We hire out small drilling rigs and powered carriers, and we build the upper machines ourselves. We need a bare rubber-track undercarriage with hydraulic travel to put under them.

1. Volume is 200 a year. We aim to pay no more than 7,500 euros each, painted and ready to run.
2. The complete machine weighs 1,500 kg. At least 1,000 kg of that must be left for our upper machine. The mounting surface must take 15 kN.
3. The mounting surface is plain steel that we can weld or clamp to, no higher than 320 mm above the ground.
4. Overall width is at most 1,350 mm, to suit our trailers.
5. Ground clearance is at least 140 mm over the middle 450 mm, and 60 mm elsewhere between the tracks.
6. It runs on the track we stock: 230 mm wide, 48 mm pitch, 64 links, with two rows of guide horns 18 mm high.
7. Our pump gives each side 64 L/min at 140 bar. Hoses end in G1/2, with a G1/4 drain.
8. Each sprocket is rated at 2,000 N m. Travel speed is 2.9 km/h.
9. It must hold the complete machine on a 30 degree slope with the engine stopped.
10. Mean ground pressure is at most 60 kPa.
11. Drive bearings must last 3,000 hours at rated torque and speed, in mud and standing water.
12. Hirers drive over rubble. A stone caught in the track must not break anything.
13. One fitter must be able to set track tension on site with hand tools. Our depots must be able to change a motor, sprocket or roller singly.
14. We expect a general machinery builder with cutting, forming, welding, machining and assembly, and outside foundries, forges, moulders, heat treaters, platers and stockists.

# The design

**What the brief loads onto the machine**

The track's 48 mm pitch and the sprocket's tooth count set everything else. With 19 teeth the steel cords run at 19 × 48 / 2π = 145 mm radius.

- Pull of one track: 2,000 / 0.145 = 13.8 kN.
- In reverse, both runs at the idler are tight: 27.6 kN.
- Holding on 30 degrees: 1,500 × 9.81 × 0.5 = 7.4 kN.
- Each of eight bottom rollers: 1.84 kN on flat ground. On a kerb one roller a side may carry everything, 7.4 kN.

**Sprocket size and ground contact**

The loop is 3,072 mm, so the wheelbase is about (3,072 − teeth × 48) / 2.

| Teeth | Result | Verdict |
|---|---|---|
| 15 | root radius about 104 mm, inside the 107 mm hub flange | no room |
| 19 | wheelbase 1,080, flat length 624 between end rollers, 51 kPa | chosen |
| 23 | wheelbase 984, flat length 528, 61 kPa; pull falls to 11.4 kN | over 60 kPa |

The wheels stand 8 mm above the roller line, so the ends of the track scrub less in a turn. A gauge of 970 mm gives 1,200 mm overall. It leaves about 550 mm between the motors' ends for hoses and spanners.

**Getting the beams low and the belly high**

Each side frame is an inverted channel, 150 mm wide, with its roof at 242 mm. It is open below, so mud falls out and rollers lift in. Two 120 × 120 × 8 tubes join the sides.

| Tube position | Underside | Top | Verdict |
|---|---|---|---|
| Butted between channels, tops level | 122 | 242 | under 140 clearance |
| Laid on the channels | 242 | 362 | over 320 |
| Coped over the channels' shoulders | 160 | 280 | chosen |

With 7.5 kN in the middle of one tube, 7,500 × 970 / 4 = 1.8 kN m, or about 15 MPa. Against S355's 355 MPa the plain tube is ample; its coped ends have still to be worked out. The depth gives long welds on the channel's inner wall, which gussets back up. The mass allowance lets us use plain 8 mm walls and 15 to 20 mm end and drive plates instead of thin sheet with many ribs.

**Turning 64 L/min into 2,000 N m**

- A sealed travel drive is compact, but motor and gears are exchanged together. That fails the depot's need.
- A direct orbital motor needs about 1,070 cm³, and its shaft would carry the track's pull.
- An 80 cm³ orbital motor on a standard SAE A face, with our own 15:1 gear, is chosen. It costs less than a piston motor, which serves the price aim.

The motor gives 150 N m at 140 bar; the sprocket needs 2,000 / 15 = 133. At 53 rpm the motor turns at 795 rpm and takes 63.6 L/min before leakage.

Two planetary stages share one 63-tooth ring, which is the turning hub. Suns and planets have 21 teeth, module 2. The second stage carries 1,600 N m on four planets: 1,600 / (4 × 0.063) = 6.35 kN a mesh, 12.7 kN on each pin. Two needle cages per planet give about 3,400 h at 159 rpm; one would give under 600. The first stage has three planets with 4.2 kN on each pin.

Two 110 × 140 × 16 angular contact bearings carry the hub back to back. Their load centres straddle the sprocket's plane. The outer one takes about 11.9 kN, so (38 / 11.9)³ = 33 million turns, or 10,000 h. A floating metal face seal behind a labyrinth keeps mud out; a lip seal would run in the grit.

The housing is held by eighteen M8 screws on 170 mm. Torque asks 2,000 / 0.085 = 23.5 kN of the joint. At 25 kN preload each and 0.15 friction it holds 67 kN.

**Holding on the slope with no oil**

A brake on the motor side of the gear needs only 7,400 × 0.145 / (2 × 15) = 36 N m a side. Twelve springs of 275 N press four lined discs: 3,300 × 0.11 × 8 faces × 0.031 m = 90 N m. About 20 bar lifts the piston 1.5 mm. A counterbalance valve on the motor checks runaway and feeds the brake.

**Stones, slack and the grease gun**

A plain screw adjuster would seize in mud and give nothing to a stone. Here a grease cylinder pushes two nested springs, which push the idler's yoke. The idler can go back 45 mm to fit a track and forward 20 mm as it stretches.

The springs are preloaded to 28 kN, just over the 27.6 kN of reverse pull, so normal driving throws no slack if each pair is gauged to that load; 5% under, the idler yields about 2 mm. The springs give 20 mm and reach 39 kN. Grease pressure is then 39,000 / 1,257 mm² = 31 MPa, within the seal's and valve's 400 bar.

A bigger stone would drive the idler onto a solid stop. So each grease cylinder has a relief valve set at 35 MPa, give or take 10%: it opens between 31.5 and 38.5. Springs 2% too stiff could open it at full recoil, so the two must be matched. The valve faces the channel's inner wall, so that grease doesn't spurt at the fitter.

**Rollers that straddle the horns**

Four spools a side, 94 mm across, run beside the horns on two 6205 bearings each. Flats on their shafts bear in notched ledges, and shims take up the welded channel's width. One carrier roller holds up the top run.

**How the pieces are made at 200 units**

| Pieces | Material | Process and what it asks |
|---|---|---|
| Channels | S235 | laser, brake; two strokes a corner so the legs clear the punch |
| End and drive plates, bulkheads | S355 | plasma; drive bores finished after welding |
| Crossbeams | S355 | sawn tube, milled copes |
| Sprocket, idler, hub, spindle | 42CrMo4 | sand cast, then machined; patterns cost far less than forging dies at 400 a year |
| Suns, planets, coupling, pins | 16MnCr5 | turned, toothed where needed, case-hardened |
| Planet carrier and cage, spring rod | 42CrMo4 | turned from heat-treated bar |
| Rollers, shafts, piston, cylinder | C45 | turned; bottom rollers, idler shafts and carrier shafts induction-hardened where they wear |
| Recoil and brake springs | spring steel | coiled; recoil springs hardened after coiling |
| Shims | stainless 304 | laser |

Motors, valves, tracks, bearings, seals, friction discs and fasteners are bought.

**Hoses**

The host's hoses end at the valve and the motor's drain. One bent 6 mm steel pipe a side runs from valve to brake. There is no wiring.

**Assembly and depot work**

1. Weld the side frames, then the beams. Bore and drill both drive plates in one setting, since welding the guard distorts a finished bore.
2. Paint. Build the drives on the bench, bolt them on, then fit sprockets and motors.
3. Lift the grease cylinders in from below, then slide in preloaded springs and idlers from the front. Lift in the rollers.
4. Lever on the tracks with the idlers back, then pump in grease.

A motor comes off with two M10 screws once oil is drained and pipes are undone. With the track off, a sprocket comes off outward with ten screws, and a roller drops out with two.

**Check against the brief**

| Need | Verdict |
|---|---|
| 1 Price | not costed; orbital motors and sand castings serve it, but 7,500 euros must be checked by quotes before release |
| 2 Mass and load | own mass estimated at 394 kg, leaving about 1,100 kg; to be weighed. Tubes see 15 MPa if they share the 15 kN, about 30 if one takes it all; coped welds to be load-tested |
| 3 Mounting height | met, 280 of 320 mm |
| 4 Width | met, 1,200 of 1,350 mm |
| 5 Clearance | met, 160 and 71 mm against 140 and 60 |
| 6 Track | met for 230 × 48 × 64 and 18 mm horns, in roller waists 19 mm deep; the horns' spacing must be measured on your track |
| 7 Supply | ports met, G1/2 and G1/4; for the flow see 8 |
| 8 Torque, speed | 2,250 N m before losses, so the drive must exceed 89% efficiency, the valve's pressure drop included; speed missed, since 2.9 km/h holds only without motor leakage and every orbital motor leaks. A smaller motor would win the speed back but use up the torque's margin. Efficiency and speed to be tested |
| 9 Slope | met by calculation, 90 against 36 N m |
| 10 Ground pressure | met, 51 of 60 kPa |
| 11 Life | not shown yet: lowest 3,400 h by calculation, in the second planets, if all four share evenly. With 4% more load one falls below 3,000, so the sharing must be worked out from the pins' tolerances; side load on the hub's bearings in turns, and the seals, to be tested |
| 12 Stones | not met yet, and to be tested; at full recoil the sprocket, its bearings and the drive plate may see 39 kN too, and beyond 20 mm the idler meets a solid stop. The grease cylinder's relief valve then opens, and the plunger gives way by up to 45 mm on a new track. These parts, the yoke and the bulkhead may see 38.5 × 1,257 = 48 kN, or more if stiff grease escapes too slowly; whether they bear it has still to be worked out. The track must be pumped tight again before the machine drives on |
| 13 Service | met; the grease valve's axis lies 26 mm from the edge of its opening, and a 13 mm socket or the gun's coupler needs about 10 |
| 14 Makers | processes as listed above; whether your builder can cut gears and broach the hub's ring has to be asked |

**Trade-offs I accept**

- The outer recoil spring sees 780 MPa at full recoil, about 1,080 with the curvature factor. It must be hardened after coiling, peened and preset, or it will take a set.
- At a peak of 2,100 N m in reverse, the pull reaches 28.9 kN and the idler yields a millimetre or two.
- The first stage's overhung pins rely on a heavy press fit, which must be gauged.
- The brake shares the gear oil, so lining dust reaches the gears and needles. Its effect on their life stays open, and belongs in the life test.

The design should not be released for building in series until the sprocket, its bearings, the drive plate, the yoke and the bulkhead are worked out for 48 kN, the second planets' load sharing is worked out, the tests named above are passed, the price is checked by quotes and you have answered on the speed: may the machine travel a little slower than 2.9 km/h at full torque, or can your pump give more than 64 L/min a side?

design.py (build123d, millimetres) builds the pieces and their assembly, and ends with product, the parts list, where each made piece names the folder of its shop programs. Its other words: bodies: what moves as one, the first standing still; joins: how the copies of a body hold; rolls: how it runs on the floor; cables: drawn only; order: each copy with the way it comes from, and how far; show: about six seconds of the product at work; along: threaded on before the wire is fixed; bends: pressed aside as the other moves; carries: the load of its use; yearly: how many are made in a year; spec: the ratings, loads, sizes and flows of such a product; tools: tool points with their payload. Part 1 of 3:

FILE: design.py
"""Rubber-track crawler undercarriage, 1.5 t class, with two hydraulic planetary travel drives.

x runs from the sprocket axis to the idlers. On each side, "out" is measured from the track's centre plane
away from the machine's middle. Wheels and drive parts are built about z, with z as "out".
"""
import math

from build123d import *


# ---------------------------------------------------------------- layout
GAUGE, WHEELBASE, AXLE_Z = 970, 1080, 190
SIDES = {"right": -1, "left": 1}

# ---------------------------------------------------------------- rubber track, 230 x 48 x 64 links
TRACK_W, LINK_PITCH, LINKS, LUGS = 230, 48, 64, 72  # a stock size; the tread has a pitch of its own
CARCASS, LUG_H, HORN_H = 27, 20, 18
RUNWAY_HALF, EDGE_FROM, EDGE_TO, TREAD_HALF, SHOULDER_HALF = 80, 13, 24, 100, 114  # the carcass thins to its edges
LUG_FLANK, LUG_INNER_FLANK = 0.55, 0.35  # run for each mm of height
LUG_REAR = [(-29, 20), (-29, 31), (-15, 40), (-30, 68), (-30, 120)]  # top of a lug: along, across
LUG_FRONT = [(29, 20), (29, 47), (-11, 100), (-11, 120)]
LUG_GROOVES, LUG_GROOVE = range(28, 95, 9), (3, 0.8)  # between the fine ribs on a lug's top: width, depth
FAN_GROOVES, FAN_SPREAD, FAN_D = (-5, 0, 5), 2.6, 1.6  # down a lug's shoulder
HORN_AT, HORN_FOOT, HORN_TIP = 23, (30, 19), (18, 10)
WINDOW_W, WINDOW_L, WINDOW_MOUTH, WINDOW_FLARE = 25, 24, 37, 8
FLEX_GROOVE = (5, 176, 4)

# ---------------------------------------------------------------- sprocket
TEETH, ROOT_R, TIP_R, SPROCKET_T = 19, 135, 152, 22
GAP_ROOT_W, GAP_FLARE, GAP_R, TOOTH_R = 26, 8, 10, 4
SPROCKET_BOSS_R, SPROCKET_BOSS_H, BOSS_FILLET, SPROCKET_BORE = 114, 6, 3, 164
SPROCKET_SCREWS, SPROCKET_PCD, SPROCKET_SINK = 10, 190, 8
CORD = TEETH * LINK_PITCH / math.tau - ROOT_R  # from the running face to the steel cords

# ---------------------------------------------------------------- rollers
ROLLER_R, ROLLER_HALF, ROLLER_WAIST_R, ROLLER_TREAD, ROLLER_BORE = 47, 60, 28, 35, 34
ROLLER_X = [246 + 208 * i for i in range(4)]
ROLLER_Z = CARCASS + LUG_H + ROLLER_R
ROLLER_BEARING, ROLLER_BEARING_AT, ROLLER_SEAL, ROLLER_SEAL_AT = (25, 52, 15), 34, (35, 52, 7), 49.7  # 6205
SHIELD_D, SHIELD_T, SHIELD_GAP, ROLLER_PLUG_AT = 60, 3, 0.5, 26.5  # the labyrinth in front of each seal, and the oil plug's seat
ROLLER_TAIL, ROLLER_FLAT, ROLLER_SHIM_T = 23, 9, 1.5
LEDGE_T, LEDGE_UNDER, LEDGE_OVER, LEDGE_PAST, NOTCH_W, NOTCH_FLARE = 5, 10, 30, 35, 23.4, 5
CARRIER_X, CARRIER_Z, CARRIER_R, CARRIER_HALF = WHEELBASE / 2, 292, 32, 40
CARRIER_BEARING, CARRIER_BEARING_AT, CARRIER_BORE, CARRIER_CAP_AT = (20, 42, 12), (-32, 14), 36, 34  # 6004
CAP_LEAD_IN = (0.55, 1.5)  # 20 degrees, for the cap's O-ring, at the bore's mouth and behind the circlip's groove: on the radius, along
BRACKET_W, BRACKET_T, BRACKET_FACE = 54, 12, -44

# ---------------------------------------------------------------- welded frame
FRAME_W, WALL, BEND_R = 150, 8, 10
BEND_STROKES, BEND_FLAT = (80, 10), 8.5  # each corner is bent in two strokes, so that the legs clear the punch
FRAME_TOP, FRAME_BOTTOM, FRAME_REAR = 242, 71, 185
INSIDE_HALF = FRAME_W / 2 - WALL
NOSE = [(1005, FRAME_BOTTOM), (1140, 118), (1140, 206), (1128, 221)]  # the top stays square through the bend
IDLER_SLOT_X, IDLER_SLOT_W, IDLER_SLOT_R = 880, 60, 10  # clears the idler at full recoil with the adjuster home
ACCESS_X, ACCESS_Z, ACCESS_COVER, ACCESS_COVER_R, ACCESS_SCREWS = 561, 180, (136, 86, 10), 12, 115
ACCESS_HOLE = (94, 56)
NOTICE_X, NOTICE_Z, NOTICE, NOTICE_RIVETS = 309, 168, (160, 100, 1), (150, 86)
END_PLATE_T, END_PLATE_OUT, END_PLATE_IN, END_PLATE_TOP, END_PLATE_R = 20, 84, -140, 264, 20
END_PLATE_RELIEF, END_PLATE_RELIEF_Z, END_PLATE_EDGE_R = (25, 126), 170, 6
TRACK_ARCH = (134, 35)  # a slack track passes under it
PLATE_FACE, DRIVE_PLATE_T, DRIVE_PLATE_R = -70, 15, 104
GUARD_W, GUARD_LAP, GUARD_SLOPE, WELD_GAP = 62, 11, 17, 0.1  # plates are dressed to fit before welding; beads and root gaps aren't drawn
BEAM_X, BEAM, BEAM_WALL, BEAM_R, BEAM_TOP, BEAM_END = (260, 825), 120, 8, 12, 280, -43
BEAM_DRAIN = 8
GUSSET, GUSSET_TIP, GUSSET_Z = 84, 8, 216
KNEE_X = (BEAM_X[0] + 35, BEAM_X[1])  # gussets under the beams; the rear one clears a roller bolt
NOSE_GUSSET, NOSE_GUSSET_Z = (195, 60, 12), 178
RIB_X, RIB_L, RIB_T, RIB_Z, RIB_PROUD, RIB_HUMP = 969, 262, 12, (122, 216), 20, 30
BULKHEAD_X, BULKHEAD_T, BULKHEAD_BOTTOM = 425, 20, 148
RAIL_X, RAIL, TOP_RAIL, TOP_RAIL_BEVEL, RAIL_PLAY = 1030, (190, 15, 10), (190, 25, 20), (19, 12), 1

# ---------------------------------------------------------------- idler and tensioner
IDLER_FLANGE_HALF, IDLER_SHOULDER_R, IDLER_RIM_HALF, IDLER_RIM_R = 12, 115, 25, 103
IDLER_WEB_HALF, IDLER_HUB_R, IDLER_HUB_HALF, IDLER_FILLET = 7, 38, 40, 5
IDLER_HOLES, IDLER_HOLE_D, IDLER_HOLE_AT = 5, 42, 75
IDLER_BUSH, IDLER_BUSH_FLANGE, IDLER_BUSH_AT, IDLER_SEAL, IDLER_PLAY = (35, 39, 26), (47, 2), 30, (45, 62, 7), 0.15
IDLER_SUMP = (54, 10)  # the oil's room between the bushes
ARM_H, ARM_T, ARM_IN, ARM_NOSE, ARM_BORE, ARM_PIN_AT = 46, 25, 41, 30, 28, 9
SPRING_Z = 182  # midway between the channel's roof and the rollers
YOKE_X, YOKE_T, YOKE_D, YOKE_BORE, YOKE_SCREWS, YOKE_SCREWS_AT = 870, 20, 98, 28, 22, 58
# Two nested springs of opposite hand: 28 kN preload, over the 27.6 kN of both track runs at rated torque in reverse; 39 kN at full recoil.
# There they see 780 and 725 MPa; EN 13906-1 allows 840 in bar that is hardened after coiling and preset.
SPRING_D, SPRING_WIRE, SPRING_COILS, SPRING_FITTED, SPRING_SQUEEZE = 100, 20, 7.5, 240, 52
INNER_SPRING_D, INNER_WIRE, INNER_COILS = 56, 11, 14
SEAT_T, SPIGOT, INNER_SPIGOT = 12, (59, 8), (33, 10)  # the inner spring stands on the outer one's spigots
RECOIL, ADJUST, STRETCH = 20, 45, 20  # from a new, taut track: back to fit it, forward as it stretches
PLUNGER_D, PLUNGER_HELD, ROD_D, ROD_THREAD, ROD_PAST = 40, 39, 28, 20, 30
PLUNGER_L, NEW_TRACK_GIVES = ADJUST + STRETCH + PLUNGER_HELD, 5
CYLINDER_D, CYLINDER_BASE, CYLINDER_TAIL, CYLINDER_FLATS, SET_SCREW_L = 68, 22, 20, 16, 25
GREASE_PORT, GREASE_SPOT, GREASE_FLAT, GREASE_ROOM, ROD_SEAL_AT = 97, 16, 32, (42, 103), 115
RELIEF_PORT, RELIEF_SPOT = 45, 21  # on the inner side, so that grease doesn't spurt at the fitter
CYLINDER_X = BULKHEAD_X + BULKHEAD_T
SEAT_X = YOKE_X - SPRING_FITTED - SEAT_T
CYLINDER_L = SEAT_X - ADJUST - CYLINDER_X
ARM_REACH = WHEELBASE - YOKE_X - YOKE_T
YOKE_HOLES = [(a * YOKE_SCREWS_AT, AXLE_Z - SPRING_Z + b * YOKE_SCREWS / 2) for a in (-1, 1) for b in (-1, 1)]

# ---------------------------------------------------------------- travel drive
MODULE, PRESSURE_ANGLE, SUN_TEETH, RING_TEETH = 2, 25, 21, 63  # planets have as many teeth as the suns
BACKLASH, RING_BACKLASH, LEAD_IN = 0.15, 0.3, 1  # off each tooth; the ring is hardened after broaching
STAGE = RING_TEETH / SUN_TEETH
RATIO = (1 + STAGE) ** 2 - 1  # 15 to 1
ORBIT, GEAR_TIP_R = MODULE * SUN_TEETH, MODULE * (SUN_TEETH / 2 + 1)
RING_TIP_R, RING_ROOT_R = MODULE * (RING_TEETH / 2 - 0.75), MODULE * (RING_TEETH / 2 + 1.25)  # the tips are cut short, to clear the planets' root fillets
# At 2000 N m the second stage carries 1600: 6.35 kN a mesh, 1100 MPa on the flanks, and 3400 h for a planet's needles.
FAST_PLANETS, SLOW_PLANETS, FAST_W, SLOW_W = 3, 4, 20, 40
NEEDLE, NEEDLES, THRUST_WASHER, SUN_WASHER, SUN_BUSH = (20, 26, 20), 14, (20, 35, 1), (25, 42, 1), (25, 28, 25)
SPINDLE_END, PLANET_PLAY, SUN_PLAY, PIN_HEAD, POST_SPIGOT = 0, 0.3, 0.5, 3, (16, 10)
SLOW_Z = SPINDLE_END + THRUST_WASHER[2]
CAGE_FLOOR = SLOW_Z + SLOW_W + THRUST_WASHER[2] + PLANET_PLAY  # the second stage's fixed carrier
CAGE_T, CAGE_R, CAGE_POCKET, CAGE_SCREWS_AT, CAGE_SINK, CAGE_PINS_AT, CAGE_PIN = 12, 60, 47.5, 45, 10, 32, (8, 20)
SPIDER_Z, SPIDER_T, SPIDER_R, SPLINE_BORE_R, SPLINE_R, PIN_TAIL = 55.5, 12, 58, 19.5, 22, 18  # the first stage's planet carrier
FAST_Z = SPIDER_Z + SPIDER_T + THRUST_WASHER[2]
SUN_Z, SUN_END = SLOW_Z - SUN_PLAY, FAST_Z - SUN_PLAY - SUN_WASHER[2]  # the second sun's washers lie sunk, clear of the planets
CASE_R, CASE_END, COVER_FACE, COVER_INSIDE, COVER_SPIGOT_R, COVER_SPIGOT_Z = 80, 97, 105, 94.5, 67, 90.5
COVER_SCREWS, COVER_PCD, COVER_PHASE, COVER_SINK = 18, 146, 15, 5
COVER_DOWEL, COVER_DOWEL_ANGLE = (4, 16), 85
PLUG_AT, PLUG_ANGLES, PLUG_RING = 52, (75, 195, 255), (12, 15.5, 1.5)
HUB_FLANGE_R, HUB_FLANGE_T, SKIRT_R, HUB_NOSE_R, HUB_NOSE_END = 107, 16, 89, 74, -51.5
MAIN_BEARING, MAIN_BEARING_AT = (110, 140, 16), (-46, -26)  # 71822, back to back
SNAP_T, SNAP_SLOT, SNAP_DEEP, SNAP_W = 2.5, 2.65, 1.5, 4
FACE_SEAL, FACE_SEAL_Z, TORIC, TORIC_AT = (154, 168, 27), -37.5, (158, 6.5), 8  # floating face seal, type DO; its lapped faces meet at FACE_SEAL_Z
SEAL_BORE = [(86, 1.5), (85.2, 2.5), (85.2, 3), (85.5, 4), (83.5, 15)]  # its standard housing, 171 to 167: radius, depth from the faces
COLLAR_R, COLLAR_FOOT, COLLAR_END, LABYRINTH = 95, -56, -32, 1  # the spindle's collar laps over the hub's skirt
PILOT_D, SPINDLE_FLANGE_R, DRIVE_SCREWS, DRIVE_PCD = 144, 98, 18, 170
SPINDLE_BACK = PLATE_FACE - DRIVE_PLATE_T
INPUT_D, INPUT_END, INPUT_SPLINE_END, MOTOR_SHAFT_END = 25, -50, -26, -54
SPLINE_6B, INPUT_TIP_D, SPLINE_PLAY, SPLINE_ROOT_R = (21.6, 25.4, 6.35), 24.6, 0.1, 3  # SAE J499 1 in 6B straight spline: bore, outside, width
INPUT_BEARING, INPUT_BEARING_AT = (25, 47, 12), -20  # 6005
COUPLING_FROM, COUPLING_TO = -94, INPUT_SPLINE_END - SUN_PLAY
BRAKE_BIG_R, BRAKE_SMALL_R, BRAKE_STEP, BRAKE_FLOOR, BRAKE_BORE_R = 52, 45, -63, -28, 25
BRAKE_PLATE_T, DISC_T, DISC_R, DISCS, DOWEL_AT, DOWEL, DOWEL_DEEP = 1.5, 2, 37, 4, 41, (6, 28), 10
BRAKE_NOTCHES, BRAKE_OIL_D, PISTON_NOSE = 6, 5, 6  # two notches take the dowels, the others lie over oil ways to the gear case
BRAKE_FACE = BRAKE_FLOOR - DISCS * DISC_T - (DISCS + 1) * BRAKE_PLATE_T
BRAKE_SPRINGS, BRAKE_SPRING_AT, BRAKE_SPRING_D, BRAKE_WIRE, BRAKE_COILS = 12, 34, 13, 2.5, 6
BRAKE_FITTED, BRAKE_FREE, BRAKE_LIFT = 25, 29.8, 1.5  # a parking brake of 90 N m on eight lined faces; 20 bar lifts the piston
BRAKE_PORT_AT, BRAKE_PORT_D = 59, 4
CLOCK_PIN, CLOCK_PIN_DEEP, CLOCK_HOLE = (6, 16), 9, 6.5
ADAPTER_R, ADAPTER_FACE, ADAPTER_NOSE, ADAPTER_SCREWS, ADAPTER_PCD, ADAPTER_SINK = 71, -104, -77, 8, 126, 5
MOTOR_SPIGOT, MOTOR_SPIGOT_L, MOTOR_HOLES, MOTOR_FLANGE, MOTOR_FLANGE_T = 82.55, 6.35, 106.4, (47.5, 13), 14  # SAE A two-bolt flange
MOTOR_RECESS, MOTOR_RING_SEAT = 9, (88, 1.5)  # the O-ring lies round the spigot, under the flange
MOTOR_R, MOTOR_END = 38, -206
VALVE, VALVE_AT, VALVE_SCREWS, FITTING_L, ELBOW_NOSE = (50, 42, 78), -151, 22, 20, 3

# ---------------------------------------------------------------- standard parts and fits
CLEAR = {5: 5.5, 6: 6.6, 8: 9, 10: 11, 12: 13.5}
COUNTERBORE = {5: 9.5, 6: 11, 10: 17.5}
SOCKET_HEADS = {5: (8.5, 4), 6: (10, 5), 8: (13, 6), 10: (16, 8)}  # ISO 4762: head, key
WASHERS = {10: (10.5, 28, 4), 12: (13, 24, 2.5), 20: (21, 37, 3)}
SHAFT_CLIPS = {20: (19, 1.2, 1.3, 2.6, 4), 25: (23.9, 1.2, 1.3, 3, 4.4)}  # DIN 471: groove, thickness, slot, back, lug
BORE_CLIPS = {42: (44.5, 1.75, 1.85, 4.1, 5.9), 47: (49.5, 1.75, 1.85, 4.4, 6.4)}  # DIN 472, likewise
O_GROOVES = {2: (1.55, 2.65), 3: (2.4, 4)}  # cord: depth from the bore, width
SLIP, PILOT, PRESS, TIGHT = 0.03, 0.06, 0.02, 0.01  # on the radius; PILOT is for large spigots and the plunger, TIGHT for pressed bearing rings
PIN_PRESS = 0.03  # on the radius, about H7/x6: the first planet pins are overhung, and their load reverses
COVER_RING_Z, ADAPTER_RING_Z, PISTON_RINGS_Z = COVER_SPIGOT_Z + 3.5, ADAPTER_NOSE - 4, (BRAKE_STEP - 8.5, BRAKE_STEP + 7)


# ================================================================ sketch helpers
def corners(profile):
    """The points of a profile. A corner given as (r, z, c) is chamfered by c."""
    points = []
    for before, (r, z, *c), after in zip(profile[-1:] + profile[:-1], profile, profile[1:] + profile[:1]):
        for other in (before, after) if c else ():
            share = c[0] / math.dist((r, z), other[:2])
            points.append((r + (other[0] - r) * share, z + (other[1] - z) * share))
        if not c:
            points.append((r, z))
    return points


def section(profile):
    """The half section of a turned piece."""
    with BuildSketch(Plane.XZ) as sketch:
        with BuildLine():
            Polyline(*corners(profile), close=True)
        make_face()
    return sketch.sketch


def both_ends(half):
    """A profile that is symmetric about z = 0, from its upper half."""
    return half + [(r, -z, *c) for r, z, *c in reversed(half)]


def groove(r, floor, z0, z1):
    return [(r, z0), (floor, z0), (floor, z1), (r, z1)]


def o_groove(bore_r, z, cord, play=PILOT):
    """An O-ring's groove in a spigot that goes into bore_r."""
    deep, wide = O_GROOVES[cord]
    return groove(bore_r - play, bore_r - deep, z - wide / 2, z + wide / 2)


def clip_groove(r, d, z):
    """A shaft circlip's groove, from z upward."""
    return groove(r, SHAFT_CLIPS[d][0] / 2, z, z + SHAFT_CLIPS[d][2])


def polar(r, angle):
    return r * math.cos(math.radians(angle)), r * math.sin(math.radians(angle))


def circle_of(d, count, phase=0):
    return [polar(d / 2, phase + 360 * i / count) for i in range(count)]


def gear_outline(root_r, tip_r, thinner, module=MODULE, teeth=SUN_TEETH, angle=PRESSURE_ANGLE):
    """Involute teeth, the first on +x."""
    pitch_r = module * teeth / 2
    base_r = pitch_r * math.cos(math.radians(angle))
    involute = lambda r: math.sqrt(max((r / base_r) ** 2 - 1, 0)) - math.acos(min(base_r / r, 1))
    half = lambda r: math.degrees((math.pi * module / 2 - thinner) / (2 * pitch_r) + involute(pitch_r) - involute(r))
    start = max(base_r, root_r)
    flank = [start + (tip_r - start) * k / 4 for k in range(5)]
    with BuildSketch() as sketch:
        with BuildLine():
            for i in range(teeth):
                middle, following = 360 * i / teeth, 360 * (i + 1) / teeth
                for way in (-1, 1):
                    Spline(*[polar(r, middle + way * half(r)) for r in flank])
                    if root_r < start:
                        Line(polar(root_r, middle + way * half(start)), polar(start, middle + way * half(start)))
                RadiusArc(polar(tip_r, middle - half(tip_r)), polar(tip_r, middle + half(tip_r)), -tip_r)
                RadiusArc(polar(root_r, middle + half(start)), polar(root_r, following - half(start)), -root_r)
        make_face()
    return sketch.sketch


def spur_outline():
    return gear_outline(GEAR_TIP_R - 2.25 * MODULE, GEAR_TIP_R, BACKLASH)


def ring_outline():
    return gear_outline(RING_TIP_R, RING_ROOT_R, -RING_BACKLASH, teeth=RING_TEETH)


def spline_outline(tip_r):
    return gear_outline(SPLINE_BORE_R, tip_r + 0.25, BACKLASH / 3)


def input_gaps():
    """Between the six teeth of a shaft's straight spline; the flanks of each gap meet in a round root."""
    with BuildSketch() as gap:
        Polygon((0, 0), polar(INPUT_D / 2, -30), polar(INPUT_D / 2, 30), align=None)
        fillet(gap.vertices().sort_by(Axis.X)[0], SPLINE_ROOT_R)
    with BuildSketch() as gaps:
        with PolarLocations(SPLINE_6B[2] - SPLINE_PLAY, 6, start_angle=30):
            add(gap.sketch)
    return gaps.sketch


def coupling_outline():
    bore, outside, width = SPLINE_6B
    with BuildSketch() as outline:
        Circle(bore / 2)
        with PolarLocations(0, 3):
            Rectangle(2 * outside, width)
        Circle(outside / 2, mode=Mode.INTERSECT)
    return outline.sketch


# ================================================================ track
def track_stretches():
    """The cord line, clockwise from the sprocket: for each wheel (x, z, radius, heading in, heading out, straight after)."""
    wheels = [(0, AXLE_Z, ROOT_R + CORD), (CARRIER_X, CARRIER_Z, CARRIER_R + HORN_H + CORD), (WHEELBASE, AXLE_Z, ROOT_R + CORD),
              (ROLLER_X[-1], ROLLER_Z, ROLLER_R + CORD), (ROLLER_X[0], ROLLER_Z, ROLLER_R + CORD)]
    runs = []
    for (x, z, r), (x1, z1, r1) in zip(wheels, wheels[1:] + wheels[:1]):
        apart = math.hypot(x1 - x, z1 - z)
        runs.append((math.atan2(z1 - z, x1 - x) + math.asin((r1 - r) / apart), math.sqrt(apart**2 - (r1 - r) ** 2)))
    return [(*wheel, into, into - (into - out) % math.tau, straight) for wheel, (into, _), (out, straight) in zip(wheels, runs[-1:] + runs, runs)]


def track_station(share):
    """The running face at a share of the loop, counted from the rearmost link: x along the track, z toward the tread."""
    stretches = track_stretches()
    loop = sum(r * (into - out) + straight for _, _, r, into, out, straight in stretches)
    along = (share * loop + stretches[0][2] * ((stretches[0][3] - math.pi / 2) % math.tau)) % loop
    for x, z, r, into, out, straight in stretches:
        if along <= r * (into - out) + straight:
            heading = max(into - along / r, out)
            ahead, outward = Vector(math.cos(heading), 0, math.sin(heading)), Vector(-math.sin(heading), 0, math.cos(heading))
            return Plane(Vector(x, 0, z) + outward * (r - CORD) + ahead * max(along - r * (into - out), 0), ahead, outward)
        along -= r * (into - out) + straight


def track_band(half):
    """An endless band round the wheels; half is its section: across, height over the running face."""
    outline = half + [(-y, h) for y, h in reversed(half)]
    with BuildPart() as band:
        for x, z, r, into, out, straight in track_stretches():
            for heading in (into, out):
                outward = Vector(-math.sin(heading), 0, math.cos(heading))
                cut = Face(Wire.make_polygon([Vector(x, y, z) + outward * (r - CORD + h) for y, h in outline]))
                if heading == into:
                    revolve(cut, Axis((x, 0, z), (0, 1, 0)), math.degrees(into - out))
                else:
                    extrude(cut, straight, dir=(math.cos(out), 0, math.sin(out)))
    return band.part


def track_lug(hand):
    with BuildPart() as lug:
        for down in (-1, LUG_H + 10):
            across = lambda y: hand * (y - LUG_INNER_FLANK * down * (y == LUG_REAR[0][1]))
            with BuildSketch(Plane.XY.offset(CARCASS + LUG_H - down)):
                with BuildLine():
                    Polyline(*[(x - LUG_FLANK * down, across(y)) for x, y in LUG_REAR],
                             *[(x + LUG_FLANK * down, across(y)) for x, y in reversed(LUG_FRONT)], close=True)
                make_face()
        loft(ruled=True)
        middle = (LUG_REAR[-1][0] + LUG_FRONT[-1][0]) / 2
        for x in FAN_GROOVES:
            top, foot = Vector(middle + x, hand * TREAD_HALF, CARCASS + LUG_H), Vector(middle + FAN_SPREAD * x, hand * SHOULDER_HALF, EDGE_TO)
            with Locations(Plane((top + foot) / 2, z_dir=top - foot)):
                Cylinder(FAN_D / 2, 0.75 * (top - foot).length, mode=Mode.SUBTRACT)
    return lug.part


def track_horn():
    with BuildPart() as horn:
        for z, size in ((2, HORN_FOOT), (-HORN_H, HORN_TIP)):
            with BuildSketch(Plane.XY.offset(z)):
                Rectangle(*size)
        loft(ruled=True)
    return horn.part


def track_window():
    """The hole for a sprocket tooth between two cores, with the groove that lets the carcass flex."""
    with BuildPart() as window:
        with BuildSketch(Plane.XZ):
            with BuildLine():
                side = [(WINDOW_MOUTH / 2, -3), (WINDOW_MOUTH / 2, 0), (WINDOW_L / 2, WINDOW_FLARE), (WINDOW_L / 2, CARCASS + 4)]
                Polyline(*side, *[(-x, z) for x, z in reversed(side)], close=True)
            make_face()
        extrude(amount=WINDOW_W / 2, both=True)
        Box(FLEX_GROOVE[0], FLEX_GROOVE[1], 2 * FLEX_GROOVE[2])
    return window.part


def make_track():
    """The two rows of lugs are staggered. Carcass, forged cores and the two bands of steel cord are one solid"""
    carcass = track_band([(RUNWAY_HALF, 0), (TRACK_W / 2, EDGE_FROM), (TRACK_W / 2, EDGE_TO), (TREAD_HALF, CARCASS)])
    ribs = [(y + a * LUG_GROOVE[0] / 2, CARCASS + LUG_H - LUG_GROOVE[1] * (a == 0)) for y in reversed(LUG_GROOVES) for a in (1, 0, -1)]
    tread = track_band([(SHOULDER_HALF - 2, EDGE_FROM + 2), (SHOULDER_HALF, EDGE_TO), (TREAD_HALF, CARCASS + LUG_H), *ribs])
    lug, horn, window = {hand: track_lug(hand) for hand in (-1, 1)}, track_horn(), track_window()
    lugs = [(track_station((i + 0.5) / LUGS).location * lug[1 if i % 2 == 0 else -1]) & tread for i in range(LUGS)]
    horns = [track_station(link / LINKS).location * Pos(0, y) * horn for link in range(LINKS) for y in (-HORN_AT, HORN_AT)]
    windows = [track_station((link + 0.5) / LINKS).location * window for link in range(LINKS)]
    with BuildPart() as track:
        add([carcass, *lugs, *horns])
        add(windows, mode=Mode.SUBTRACT)
    return track.part


# ================================================================ frame
NOTICE_HOLES = [(a * NOTICE_RIVETS[0] / 2, b * NOTICE_RIVETS[1] / 2) for a in (-1, 1) for b in (-1, 1)]
ACCESS_HOLES = [(a * ACCESS_SCREWS / 2, 0) for a in (-1, 1)]
RIVET, RIVET_HOLE = (3, 8), 3.2


def channel_outline(inset):
    """The channel's section, filled, at some distance inside its skin; y is the height."""
    half, top, r = FRAME_W / 2 - inset, FRAME_TOP - inset, BEND_R + WALL - inset
    run, drop = polar(BEND_FLAT + sum(r * math.tan(math.radians(angle / 2)) for angle in BEND_STROKES), BEND_STROKES[1])
    side = [(half, 0), (half, top - drop), (half - run, top)]
    with BuildSketch() as outline:
        Polygon(*side, *[(-x, y) for x, y in reversed(side)], align=None)
        fillet(outline.vertices().filter_by_position(Axis.Y, FRAME_BOTTOM, FRAME_TOP), r)
    return outline.sketch


def side_channel(side):
    """An inverted channel; its outer wall is at y = side * FRAME_W / 2."""
    outer_wall = Plane((0, side * FRAME_W / 2, 0), (1, 0, 0), (0, -1, 0))
    with BuildPart() as channel:
        with BuildSketch(Plane.YZ.offset(FRAME_REAR)):
            add(channel_outline(0))
            add(channel_outline(WALL), mode=Mode.SUBTRACT)
        extrude(amount=NOSE[1][0] - FRAME_REAR)
        with BuildSketch(Plane.XZ):
            Polygon((0, FRAME_BOTTOM), *NOSE, (NOSE[-1][0], FRAME_TOP + WALL), (0, FRAME_TOP + WALL), align=None)
            with Locations(*[(x, ROLLER_Z) for x in ROLLER_X]):
                Circle(CLEAR[12] / 2, mode=Mode.SUBTRACT)
        extrude(amount=FRAME_W, both=True, mode=Mode.INTERSECT)
        with BuildSketch(Plane.XY.offset(FRAME_TOP)):
            with Locations((IDLER_SLOT_X, 0)):
                RectangleRounded(2 * ROOT_R, IDLER_SLOT_W, IDLER_SLOT_R, align=(Align.MIN, Align.CENTER))
        extrude(amount=-WALL, mode=Mode.SUBTRACT)
        with BuildSketch(outer_wall):
            with Locations((ACCESS_X, ACCESS_Z)):
                SlotOverall(*ACCESS_HOLE)
                with Locations(*ACCESS_HOLES):
                    Circle(8 / 2)  # M8
            if side == SIDES["right"]:
                with Locations(*[(NOTICE_X + x, NOTICE_Z + z) for x, z in NOTICE_HOLES]):
                    Circle(RIVET[0] / 2)
        extrude(amount=WALL, both=True, mode=Mode.SUBTRACT)
    return channel.part


def make_right_channel():
    return side_channel(SIDES["right"])


def make_left_channel():
    return side_channel(SIDES["left"])


def make_end_plate():
    """Closes the channel's rear and carries the drive plate; x is out, y the height."""
    with BuildPart() as plate:
        with BuildSketch() as outline:
            with Locations((END_PLATE_IN, FRAME_BOTTOM)):
                Rectangle(END_PLATE_OUT - END_PLATE_IN, END_PLATE_TOP - FRAME_BOTTOM, align=Align.MIN)
            fillet(outline.vertices().group_by(Axis.Y)[-1].sort_by(Axis.X)[-1], END_PLATE_R)
            with Locations((0, FRAME_BOTTOM)):
                RectangleRounded(TRACK_ARCH[0], 2 * TRACK_ARCH[1], END_PLATE_R, mode=Mode.SUBTRACT)
            with Locations((END_PLATE_IN, END_PLATE_RELIEF_Z)):
                RectangleRounded(2 * END_PLATE_RELIEF[0], END_PLATE_RELIEF[1], END_PLATE_R, mode=Mode.SUBTRACT)
        extrude(amount=END_PLATE_T / 2, both=True)
        fillet(plate.edges().filter_by(Axis.X).group_by(Axis.Y)[0], END_PLATE_EDGE_R)
    return plate.part


DRIVE_PLATE_L = FRAME_REAR - END_PLATE_T


def guard_outline(r):
    """Round about the drive, level below and falling to the end plate above."""
    top = polar(r, 90 - GUARD_SLOPE)
    with BuildSketch() as outline:
        with BuildLine():
            ThreePointArc(top, (-r, 0), (0, -r))
            Polyline((0, -r), (DRIVE_PLATE_L, -r), (DRIVE_PLATE_L, top[1] - (DRIVE_PLATE_L - top[0]) * math.tan(math.radians(GUARD_SLOPE))), top)
        make_face()
    return outline.sketch


DRIVE_HOLES, DRIVE_CLOCK = circle_of(DRIVE_PCD, DRIVE_SCREWS, 180 / DRIVE_SCREWS), (DRIVE_PCD / 2, 0)


def make_drive_plate():
    """Its bore and holes are cut in the welded frame, since the guard's seam draws the ring oval."""
    with BuildPart() as plate:
        extrude(guard_outline(DRIVE_PLATE_R), DRIVE_PLATE_T / 2, both=True)
        Hole(PILOT_D / 2)
        with Locations(*DRIVE_HOLES):
            Hole(CLEAR[8] / 2)
        with Locations(DRIVE_CLOCK):
            Hole(CLOCK_HOLE / 2)
    return plate.part


GUARD_R = DRIVE_PLATE_R + WELD_GAP
GUARD_TOP_L = (DRIVE_PLATE_L - polar(GUARD_R + WALL, 90 - GUARD_SLOPE)[0]) / math.cos(math.radians(GUARD_SLOPE))


def make_motor_guard():
    """A strip rolled round the drive plate's edge. It is the plate's flange, and both ends are welded to the end plate."""
    with BuildPart() as guard:
        with BuildSketch() as strip:
            add(guard_outline(GUARD_R + WALL))
            add(guard_outline(GUARD_R), mode=Mode.SUBTRACT)
            with Locations(Rot(0, 0, -GUARD_SLOPE) * Pos(GUARD_TOP_L, GUARD_R + WALL / 2)):
                Rectangle(WALL, 2 * WALL, align=(Align.MIN, Align.CENTER), mode=Mode.SUBTRACT)  # the strip's end is square
        extrude(amount=GUARD_W / 2, both=True)
    return guard.part


BEAM_HALF = GAUGE / 2 + BEAM_END
BEAM_Z = BEAM_TOP - BEAM / 2


def make_crossbeam():
    """Square tube along y, coped to sit on both channels."""
    with BuildPart() as beam:
        with BuildSketch(Plane.XZ):
            RectangleRounded(BEAM, BEAM, BEAM_R)
            RectangleRounded(BEAM - 2 * BEAM_WALL, BEAM - 2 * BEAM_WALL, BEAM_R - BEAM_WALL, mode=Mode.SUBTRACT)
        extrude(amount=BEAM_HALF, both=True)
        with BuildSketch(Plane.YZ):
            with Locations(*[(side * GAUGE / 2, -BEAM_Z) for side in SIDES.values()]):
                add(channel_outline(0))
        extrude(amount=BEAM, both=True, mode=Mode.SUBTRACT)
        with Locations((0, 0, -BEAM / 2)):
            Cylinder(BEAM_DRAIN / 2, 3 * BEAM_WALL, mode=Mode.SUBTRACT)
    return beam.part


def make_beam_cap():
    with BuildPart() as cap:
        with BuildSketch() as outline:
            Rectangle(BEAM - BEAM_WALL, BEAM_TOP - FRAME_TOP - BEAM_WALL / 2, align=(Align.CENTER, Align.MIN))
            fillet(outline.vertices().group_by(Axis.Y)[-1], BEAM_R - BEAM_WALL / 2)
        extrude(amount=WALL / 2, both=True)
    return cap.part


def gusset(length, width, tip):
    with BuildPart() as plate:
        with BuildSketch():
            Polygon((0, 0), (length, 0), (length, tip), (GUSSET_TIP, width), (0, width), align=None)
        extrude(amount=WALL / 2, both=True)
    return plate.part


def make_gusset():
    return gusset(GUSSET, GUSSET, GUSSET_TIP)


def make_nose_gusset():
    return gusset(*NOSE_GUSSET)


def make_nose_rib():
    """Stiffens the outer wall beside the idler's rails."""
    half = [(RIB_L / 2, 0), (RIB_L / 2, RIB_PROUD / 4), (0.38 * RIB_L, RIB_PROUD), (0.18 * RIB_L, RIB_PROUD)]
    with BuildPart() as rib:
        with BuildSketch() as outline:
            Polygon(*half, (0, RIB_HUMP), *[(-x, y) for x, y in reversed(half)], align=None)
            fillet(outline.vertices().filter_by_position(Axis.Y, RIB_PROUD, RIB_HUMP), 2 * RIB_PROUD)
        extrude(amount=RIB_T / 2, both=True)
    return rib.part


def make_bulkhead():
    """Takes the tensioner's thrust; a set screw in its lower edge holds the cylinder's tail"""
    with BuildPart() as bulkhead:
        with BuildSketch():
            with Locations((0, -SPRING_Z)):
                add(channel_outline(WALL + WELD_GAP))
                Rectangle(FRAME_W, 2 * BULKHEAD_BOTTOM, mode=Mode.SUBTRACT)
        extrude(amount=BULKHEAD_T / 2, both=True)
        Hole(CYLINDER_TAIL / 2)
        Cylinder(8 / 2, SPRING_Z - BULKHEAD_BOTTOM, rotation=(90, 0, 0), align=(Align.CENTER, Align.CENTER, Align.MIN), mode=Mode.SUBTRACT)  # M8
    return bulkhead.part


def make_guide_rail():
    """Under an idler arm. It is set from the top rail with a gauge block, and welded along its lower edge and at its ends."""
    with BuildPart() as rail:
        Box(*RAIL)
    return rail.part


def make_top_rail():
    """Over an idler arm; its bevel, on +y, clears the channel's bend. It bears on roof and wall, and is welded to the roof along its open side."""
    length, half, top = TOP_RAIL[0], TOP_RAIL[1] / 2, TOP_RAIL[2] / 2
    with BuildPart() as rail:
        with BuildSketch(Plane.YZ):
            Polygon((-half, -top), (half, -top), (half, top - TOP_RAIL_BEVEL[1]), (half - TOP_RAIL_BEVEL[0], top), (-half, top), align=None)
        extrude(amount=length / 2, both=True)
    return rail.part


LEDGE_X = (ROLLER_X[0] + ROLLER_X[-1]) / 2


def make_roller_ledge():
    """Inside each wall. Its notches lead the roller shafts in, set them square and level, and take their load on the flats."""
    notch = [(NOTCH_W / 2 + NOTCH_FLARE, -LEDGE_UNDER), (NOTCH_W / 2, NOTCH_FLARE - LEDGE_UNDER), (NOTCH_W / 2, ROLLER_FLAT)]
    with BuildPart() as ledge:
        with BuildSketch():
            with Locations((0, -LEDGE_UNDER)):
                Rectangle(ROLLER_X[-1] - ROLLER_X[0] + 2 * LEDGE_PAST, LEDGE_UNDER + LEDGE_OVER, align=(Align.CENTER, Align.MIN))
            with Locations(*[(x - LEDGE_X, 0) for x in ROLLER_X]):
                Polygon(*notch, *[(-x, y) for x, y in reversed(notch)], align=None, mode=Mode.SUBTRACT)
        extrude(amount=LEDGE_T / 2, both=True)
    return ledge.part


def make_roller_shim():
    """Slid up between a shaft's end and the wall; its thickness is chosen to suit the welded channel."""
    with BuildPart() as shim:
        with BuildSketch():
            with Locations((0, ROLLER_FLAT - 1)):
                RectangleRounded(NOTCH_W - 1, ROLLER_Z + ROLLER_FLAT - FRAME_BOTTOM - 2, 1, align=(Align.CENTER, Align.MAX))
            with Locations((0, ROLLER_FLAT)):
                SlotCenterToCenter(2 * ROLLER_FLAT, CLEAR[12], rotation=90, mode=Mode.SUBTRACT)
        extrude(amount=ROLLER_SHIM_T / 2, both=True)
    return shim.part


def make_carrier_bracket():
    with BuildPart() as bracket:
        with BuildSketch():
            Rectangle(BRACKET_W, CARRIER_Z - FRAME_TOP, align=(Align.CENTER, Align.MAX))
            Circle(BRACKET_W / 2)
        extrude(amount=BRACKET_T / 2, both=True)
        Hole(CARRIER_BEARING[0] / 2)
    return bracket.part


COUNTERSINK_D = 17.92  # ISO 10642 M8


def make_access_cover():
    with BuildPart() as cover:
        with BuildSketch():
            RectangleRounded(*ACCESS_COVER[:2], ACCESS_COVER_R)
        extrude(amount=ACCESS_COVER[2])
        with Locations(*[(x, y, ACCESS_COVER[2]) for x, y in ACCESS_HOLES]):
            CounterSinkHole(CLEAR[8] / 2, COUNTERSINK_D / 2, counter_sink_angle=90)
    return cover.part


def make_notice_plate():
    with BuildPart() as plate:
        with BuildSketch():
            RectangleRounded(*NOTICE[:2], 2)
            with Locations(*NOTICE_HOLES):
                Circle(RIVET_HOLE / 2, mode=Mode.SUBTRACT)
        extrude(amount=NOTICE[2])
    return plate.part


# ================================================================ travel drive
SPROCKET_HOLES = circle_of(SPROCKET_PCD, SPROCKET_SCREWS)
SPROCKET_FACE = SPROCKET_T / 2 + SPROCKET_BOSS_H


def sprocket_outline():
    deep = TIP_R - ROOT_R + 5
    flare = deep * math.tan(math.radians(GAP_FLARE))
    with BuildSketch() as gap:
        Polygon((0, -GAP_ROOT_W / 2), (deep, -GAP_ROOT_W / 2 - flare), (deep, GAP_ROOT_W / 2 + flare), (0, GAP_ROOT_W / 2), align=None)
        fillet(gap.vertices().group_by(Axis.X)[0], GAP_R)
    with BuildSketch() as outline:
        Circle(TIP_R)
        with PolarLocations(ROOT_R, TEETH, start_angle=180):
            add(gap.sketch, mode=Mode.SUBTRACT)
        fillet([v for v in outline.vertices() if math.hypot(v.X, v.Y) > TIP_R - 0.01], TOOTH_R)
    return outline.sketch


SPROCKET_BOSS = [(SPROCKET_BORE / 2, -SPROCKET_T / 2, 1), (SPROCKET_BOSS_R, -SPROCKET_T / 2), (SPROCKET_BOSS_R, SPROCKET_T / 2), (SPROCKET_BOSS_R - 1, SPROCKET_FACE), (SPROCKET_BORE / 2, SPROCKET_FACE, 1)]


def make_sprocket():
    with BuildPart() as sprocket:
        extrude(sprocket_outline(), SPROCKET_T / 2, both=True)
        Hole(SPROCKET_PCD / 2)
        revolve(section(SPROCKET_BOSS), Axis.Z)
        fillet([e for e in sprocket.edges().filter_by(GeomType.CIRCLE).filter_by_position(Axis.Z, 0, SPROCKET_T / 2) if abs(e.radius - SPROCKET_BOSS_R) < 0.01], BOSS_FILLET)
        with Locations(*[(x, y, SPROCKET_FACE) for x, y in SPROCKET_HOLES]):
            CounterBoreHole(CLEAR[10] / 2, COUNTERBORE[10] / 2, SPROCKET_SINK)
    return sprocket.part


def seal_bore(way):
    """A face seal's housing from its mouth: lead-in, retaining lip, and the ramp that wedges the toric. way is 1 in the hub, -1 in the spindle."""
    return [(r, FACE_SEAL_Z + way * deep) for r, deep in SEAL_BORE]


MAIN_END, MAIN_SEAT_R, MAIN_SHOULDER_R = MAIN_BEARING_AT[1] + MAIN_BEARING[2], MAIN_BEARING[0] / 2 + TIGHT / 2, MAIN_BEARING[0] / 2 + 4
INPUT_SEAT_END, SUN_SEAT_Z = INPUT_BEARING_AT + INPUT_BEARING[2], SUN_Z - SUN_WASHER[2]
SPINDLE = [
    (BRAKE_BIG_R, SPINDLE_BACK, 1), (PILOT_D / 2 - PILOT, SPINDLE_BACK, 1), (PILOT_D / 2 - PILOT, PLATE_FACE), (SPINDLE_FLANGE_R, PLATE_FACE, 1), (SPINDLE_FLANGE_R, COLLAR_FOOT),
    (COLLAR_R, COLLAR_FOOT + 3), (COLLAR_R, COLLAR_END, 1), (MAIN_SEAT_R, COLLAR_END), (MAIN_SEAT_R, SPINDLE_END, 1),
    (SUN_WASHER[1] / 2 + 0.5, SPINDLE_END), (SUN_WASHER[1] / 2 + 0.5, SUN_SEAT_Z), (INPUT_D / 2 + 1.5, SUN_SEAT_Z), (INPUT_D / 2 + 1.5, INPUT_SEAT_END + 2),
    (INPUT_BEARING[1] / 2 - 3, INPUT_SEAT_END + 2), (INPUT_BEARING[1] / 2 - 3, INPUT_SEAT_END), (INPUT_BEARING[1] / 2, INPUT_SEAT_END),
    *groove(INPUT_BEARING[1] / 2, BORE_CLIPS[47][0] / 2, INPUT_BEARING_AT, INPUT_BEARING_AT - BORE_CLIPS[47][2]), (INPUT_BEARING[1] / 2, BRAKE_FLOOR, 2), (BRAKE_SMALL_R, BRAKE_FLOOR),
    (BRAKE_SMALL_R, BRAKE_STEP, 1), (BRAKE_PORT_AT, BRAKE_STEP), (BRAKE_PORT_AT, BRAKE_STEP - 4), (BRAKE_BIG_R, BRAKE_STEP - 4)]
SPINDLE_GROOVE = [(MAIN_SEAT_R, COLLAR_END), (SKIRT_R + LABYRINTH, COLLAR_END), (SKIRT_R + LABYRINTH, seal_bore(-1)[0][1]), *seal_bore(-1),
                  (MAIN_SHOULDER_R, seal_bore(-1)[-1][1]), (MAIN_SHOULDER_R, MAIN_BEARING_AT[0]), (MAIN_SEAT_R, MAIN_BEARING_AT[0])]
POSTS, POST_DEEP, POST_EDGE = circle_of(2 * ORBIT, SLOW_PLANETS), POST_SPIGOT[1] + 0.5, 0.6
CAGE_HOLES, CAGE_PIN_HOLES = (circle_of(2 * r, SLOW_PLANETS, 180 / SLOW_PLANETS) for r in (CAGE_SCREWS_AT, CAGE_PINS_AT))
CAGE_TAP, CAGE_PIN_DEEP, DRIVE_TAP = 21, CAGE_PIN[1] / 2 + 0.5, 14
ADAPTER_HOLES, ADAPTER_CLOCK, BRAKE_PORT = circle_of(ADAPTER_PCD, ADAPTER_SCREWS, 180 / ADAPTER_SCREWS), (ADAPTER_PCD / 2, 0), (-BRAKE_PORT_AT, 0)
DOWEL_HOLES, DOWEL_PRESS = circle_of(2 * DOWEL_AT, 2), 0.03
BRAKE_OIL_WAYS = [(x, y) for x, y in circle_of(2 * DOWEL_AT, BRAKE_NOTCHES) if abs(y) > 1]
ADAPTER_TAP, PORT_SINK, PORT_DEEP = 15, (8, 1.1), BRAKE_STEP - 1 - SPINDLE_BACK


def on_back(z, spots):
    """Places for holes in a face that looks along -z."""
    return Locations(*[Plane((x, y, z), z_dir=(0, 0, -1)) for x, y in spots])


def on_front(z, spots):
    return Locations(*[(x, y, z) for x, y in spots])


def make_spindle():
    """The drive's fixed housing: it holds the brake, carries the hub, and takes the second stage's pins and cage on its end."""
    with BuildPart() as spindle:
        revolve(section(SPINDLE), Axis.Z)
        revolve(section(SPINDLE_GROOVE), Axis.Z, mode=Mode.SUBTRACT)
        for z, spots, d, depth in (
                (SPINDLE_END, CAGE_PIN_HOLES, CAGE_PIN[0], -CAGE_PIN_DEEP), (SPINDLE_END, CAGE_HOLES, 10, -CAGE_TAP),  # M10
                (SPINDLE_END, BRAKE_OIL_WAYS, BRAKE_OIL_D, BRAKE_FLOOR - SPINDLE_END), (BRAKE_FLOOR, DOWEL_HOLES, DOWEL[0] - DOWEL_PRESS, DOWEL_DEEP + 1),
                (PLATE_FACE, [DRIVE_CLOCK], CLOCK_PIN[0] - DOWEL_PRESS, CLOCK_PIN_DEEP + 1), (PLATE_FACE, DRIVE_HOLES, 8, DRIVE_TAP),  # M8
                (SPINDLE_BACK, [ADAPTER_CLOCK], CLOCK_PIN[0] - DOWEL_PRESS, CLOCK_PIN_DEEP + 1), (SPINDLE_BACK, ADAPTER_HOLES, 6, ADAPTER_TAP)):  # M6
            with BuildSketch(Plane.XY.offset(z)):
                with Locations(*spots):
                    Circle(d / 2)
            extrude(amount=depth, mode=Mode.SUBTRACT)
        with on_front(SPINDLE_END, POSTS):
            CounterSinkHole(POST_SPIGOT[0] / 2, POST_SPIGOT[0] / 2 + POST_EDGE, POST_DEEP, 90)
        with on_back(SPINDLE_BACK, [BRAKE_PORT]):  # the brake's release passage
            CounterBoreHole(BRAKE_PORT_D / 2, PORT_SINK[0] / 2, PORT_SINK[1], PORT_DEEP)
    return spindle.part


POST_TAIL_R, POST_HEAD_R, POST_END = POST_SPIGOT[0] / 2 + PRESS, POST_SPIGOT[0] / 2 - TIGHT, CAGE_FLOOR - 0.1
POST = [(0, SPINDLE_END - POST_SPIGOT[1]), (POST_TAIL_R, SPINDLE_END - POST_SPIGOT[1], 1), (POST_TAIL_R, SPINDLE_END, 0.4), (NEEDLE[0] / 2, SPINDLE_END),
        (NEEDLE[0] / 2, POST_END, 0.4), (POST_HEAD_R, POST_END, 0.4), (POST_HEAD_R, POST_END + POST_SPIGOT[1], 1), (0, POST_END + POST_SPIGOT[1])]


def make_second_planet_pin():
    """Borne at both ends: pressed to its shoulder in the spindle, and a close fit in the cage. The needles run on it."""
    with BuildPart() as pin:
        revolve(section(POST), Axis.Z)
    return pin.part


CAGE_TOP = CAGE_FLOOR + CAGE_T
CAGE = [(CAGE_POCKET / 2, SPINDLE_END, 0.5), (CAGE_R, SPINDLE_END, 0.5), (CAGE_R, CAGE_TOP, 1), (CAGE_POCKET / 2, CAGE_TOP, 1)]


def make_planet_cage():
    """A plate on four pillars that ties the pins' outer ends. The pillars are pinned and screwed to the spindle, and their feet clamp the main bearings."""
    with BuildPart() as cage:
        revolve(section(CAGE), Axis.Z)
        for spots, d, depth in ((POSTS, CAGE_POCKET, CAGE_FLOOR - SPINDLE_END), (CAGE_PIN_HOLES, CAGE_PIN[0], CAGE_PIN_DEEP)):
            with on_back(SPINDLE_END, spots):
                Hole(d / 2, depth)
        with on_back(CAGE_FLOOR, POSTS):
            CounterSinkHole(POST_SPIGOT[0] / 2, POST_SPIGOT[0] / 2 + POST_EDGE, counter_sink_angle=90)
        with on_front(CAGE_TOP, CAGE_HOLES):
            CounterBoreHole(CLEAR[10] / 2, COUNTERBORE[10] / 2, CAGE_SINK)
    return cage.part


HUB_FLANGE_Z, RING_FROM, RING_TO, HUB_SEAT_R = -SPROCKET_T / 2, SLOW_Z - 1, COVER_SPIGOT_Z - 0.5, MAIN_BEARING[1] / 2 - TIGHT
SKIRT_END, SNAP_Z = seal_bore(1)[0][1], MAIN_BEARING_AT[0] - SNAP_T
HUB = [
    (HUB_SEAT_R, HUB_NOSE_END, 0.8), (HUB_NOSE_R, HUB_NOSE_END, 0.5), (HUB_NOSE_R, SKIRT_END), (SKIRT_R, SKIRT_END, 0.5), (SKIRT_R, HUB_FLANGE_Z - HUB_FLANGE_T),
    (HUB_FLANGE_R, HUB_FLANGE_Z - HUB_FLANGE_T, 1), (HUB_FLANGE_R, HUB_FLANGE_Z, 1), (SPROCKET_BORE / 2 - PILOT, HUB_FLANGE_Z), (SPROCKET_BORE / 2 - PILOT, SPROCKET_FACE), (CASE_R, SPROCKET_FACE + 3),
    (CASE_R, CASE_END, 0.5), (COVER_SPIGOT_R, CASE_END, 1), (COVER_SPIGOT_R, RING_TO), (RING_TIP_R, RING_TO, LEAD_IN), (RING_TIP_R, RING_FROM),
    (MAIN_BEARING[1] / 2 - 4, RING_FROM), (MAIN_BEARING[1] / 2 - 4, MAIN_END), (HUB_SEAT_R, MAIN_END), *groove(HUB_SEAT_R, MAIN_BEARING[1] / 2 + SNAP_DEEP, SNAP_Z + SNAP_SLOT, SNAP_Z)]
HUB_GROOVE = [(HUB_NOSE_R, SKIRT_END), *seal_bore(1), (HUB_NOSE_R, seal_bore(1)[-1][1])]

COVER_HOLES, COVER_TAP = circle_of(COVER_PCD, COVER_SCREWS, COVER_PHASE), 9.5
COVER_DOWEL_HOLES, COVER_DOWEL_DEEP = circle_of(COVER_PCD, 2, COVER_DOWEL_ANGLE), 8.5


def make_ring_gear_hub():
    """The turning gear case: ring gear of both stages, bearing seats, the face seal's housing and the sprocket's flange."""
    with BuildPart() as hub:
        revolve(section(HUB), Axis.Z)
        revolve(section(HUB_GROOVE), Axis.Z, mode=Mode.SUBTRACT)
        extrude(Pos(0, 0, RING_FROM) * ring_outline(), CASE_END - RING_FROM, mode=Mode.SUBTRACT)
        with Locations(*SPROCKET_HOLES):
            Hole(10 / 2)  # M10
        with on_front(CASE_END, COVER_HOLES):
            Hole(5 / 2, COVER_TAP)  # M5
        with on_front(CASE_END, COVER_DOWEL_HOLES):
            Hole((COVER_DOWEL[0] - DOWEL_PRESS) / 2, COVER_DOWEL_DEEP + 1)
    return hub.part


GEAR_COVER = [(0, COVER_INSIDE), (RING_TIP_R, COVER_INSIDE), (RING_TIP_R, COVER_SPIGOT_Z), (COVER_SPIGOT_R - PILOT, COVER_SPIGOT_Z, 0.8),
              *o_groove(COVER_SPIGOT_R, COVER_RING_Z, 2), (COVER_SPIGOT_R - PILOT, CASE_END), (CASE_R, CASE_END, 0.5), (CASE_R, COVER_FACE, 0.5), (0, COVER_FACE)]
PLUG_HOLES = [polar(PLUG_AT, angle) for angle in PLUG_ANGLES]


def make_gear_cover():
    with BuildPart() as cover:
        revolve(section(GEAR_COVER), Axis.Z)
        with on_front(COVER_FACE, COVER_HOLES):
            CounterBoreHole(CLEAR[5] / 2, COUNTERBORE[5] / 2, COVER_SINK)
        with Locations(*COVER_DOWEL_HOLES):
            Hole(COVER_DOWEL[0] / 2 + 0.1)
        with Locations(*PLUG_HOLES):
            Hole(12 / 2)  # M12 x 1.5: fill, level and drain
    return cover.part


def tube(bore, outside, length, edge=0.5):
    return [(bore / 2, 0, edge), (outside / 2, 0, edge), (outside / 2, length, edge), (bore / 2, length, edge)]


SPACER = tube(MAIN_BEARING[1] - 8, MAIN_BEARING[1] - 0.2, MAIN_BEARING_AT[1] - MAIN_BEARING_AT[0] - MAIN_BEARING[2])
PRELOAD_RING = tube(MAIN_BEARING[0] + 0.2, 2 * CAGE_R, SPINDLE_END - MAIN_END)


def make_bearing_spacer():
    """Between the main bearings' outer rings; it is ground to suit, so that the snap ring is a tap-in fit."""
    with BuildPart() as spacer:
        revolve(section(SPACER), Axis.Z)
    return spacer.part


def make_preload_ring():
    """Between the cage's feet and the outer main bearing; it is ground to the measured gap plus 0.05, which is the pair's preload."""
    with BuildPart() as ring:
        revolve(section(PRELOAD_RING), Axis.Z)
    return ring.part


def gear_blank(bore, width):
    return [(bore / 2, 0, 0.5), (GEAR_TIP_R, 0, LEAD_IN), (GEAR_TIP_R, width, LEAD_IN), (bore / 2, width, 0.5)]


FAST_PLANET, SLOW_PLANET = gear_blank(NEEDLE[1], FAST_W), gear_blank(NEEDLE[1], SLOW_W)
SLOW_SUN_L, SPLINE_FROM = SUN_END - SUN_Z, SPIDER_Z - SUN_Z
SLOW_SUN = [(SUN_BUSH[1] / 2, 0, 0.5), (GEAR_TIP_R, 0, LEAD_IN), (GEAR_TIP_R, SPLINE_FROM), (SPLINE_R, SPLINE_FROM), (SPLINE_R, SLOW_SUN_L, LEAD_IN), (SUN_BUSH[1] / 2, SLOW_SUN_L, 0.5)]


def tooth_gaps(outline):
    with BuildSketch() as gaps:
        Circle(GEAR_TIP_R + 1)
        add(outline, mode=Mode.SUBTRACT)
    return gaps.sketch


def spur_gear(blank):
    with BuildPart() as gear:
        revolve(section(blank), Axis.Z)
        extrude(tooth_gaps(spur_outline()), max(z for _, z, *_ in blank), mode=Mode.SUBTRACT)
    return gear.part


def make_first_planet():
    return spur_gear(FAST_PLANET)


def make_second_planet():
    return spur_gear(SLOW_PLANET)


def make_second_sun():
    """Its teeth run on, with their tips turned down, as the spline of the first stage's carrier."""
    return spur_gear(SLOW_SUN)


INPUT_SEAT_R, JOURNAL_R = INPUT_D / 2 - TIGHT, INPUT_D / 2 - SLIP  # g6 under the bearing, so that it slides through bush and bearing by hand
INPUT_CLIP_Z = INPUT_BEARING_AT - SHAFT_CLIPS[25][2]
SUN_SHAFT = [(0, INPUT_END), (INPUT_TIP_D / 2, INPUT_END, LEAD_IN), (INPUT_TIP_D / 2, INPUT_SPLINE_END), (INPUT_SEAT_R, INPUT_SPLINE_END + 1),
             *clip_groove(INPUT_SEAT_R, 25, INPUT_CLIP_Z), *groove(INPUT_SEAT_R, JOURNAL_R - 0.3, INPUT_SEAT_END + 2, INPUT_SEAT_END + 4)[:3], (JOURNAL_R, INPUT_SEAT_END + 4),
             (JOURNAL_R, FAST_Z), (GEAR_TIP_R, FAST_Z, LEAD_IN), (GEAR_TIP_R, FAST_Z + FAST_W, LEAD_IN), (0, FAST_Z + FAST_W)]


def make_sun_shaft():
    """Its circlip lies behind the input bearing, and its gear holds the second sun and the first carrier in, through their washer."""
    with BuildPart() as shaft:
        revolve(section(SUN_SHAFT), Axis.Z)
        extrude(Pos(0, 0, FAST_Z) * tooth_gaps(spur_outline()), FAST_W, mode=Mode.SUBTRACT)
        extrude(Pos(0, 0, INPUT_END) * input_gaps(), INPUT_SPLINE_END - INPUT_END, mode=Mode.SUBTRACT)
    return shaft.part


SPIDER = [(SPLINE_BORE_R, 0, LEAD_IN), (SPIDER_R, 0, 1), (SPIDER_R, SPIDER_T, 1), (SPLINE_R + 0.5, SPIDER_T), (SPLINE_R + 0.5, SUN_END - SPIDER_Z), (SPLINE_BORE_R, SUN_END - SPIDER_Z)]
PIN_HOLES = circle_of(2 * ORBIT, FAST_PLANETS)


def make_planet_carrier():
    """The sun's washer lies over the ends of its spline."""
    with BuildPart() as spider:
        revolve(section(SPIDER), Axis.Z)
        extrude(spline_outline(SPLINE_R), SPIDER_T, mode=Mode.SUBTRACT)
        with Locations(*PIN_HOLES):
            Hole(PIN_TAIL / 2)
    return spider.part


PIN_CLIP_Z = FAST_W + 2 * THRUST_WASHER[2] + PLANET_PLAY
PLANET_PIN = [(0, 0.5 - SPIDER_T), (PIN_TAIL / 2 + PIN_PRESS, 0.5 - SPIDER_T, 0.8), (PIN_TAIL / 2 + PIN_PRESS, -1.5), (PIN_TAIL / 2 - 0.3, -1.5), (PIN_TAIL / 2 - 0.3, 0), (NEEDLE[0] / 2, 0),
              *clip_groove(NEEDLE[0] / 2, 20, PIN_CLIP_Z), (NEEDLE[0] / 2, PIN_CLIP_Z + PIN_HEAD, 0.3), (0, PIN_CLIP_Z + PIN_HEAD)]


def make_first_planet_pin():
    with BuildPart() as pin:
        revolve(section(PLANET_PIN), Axis.Z)
    return pin.part
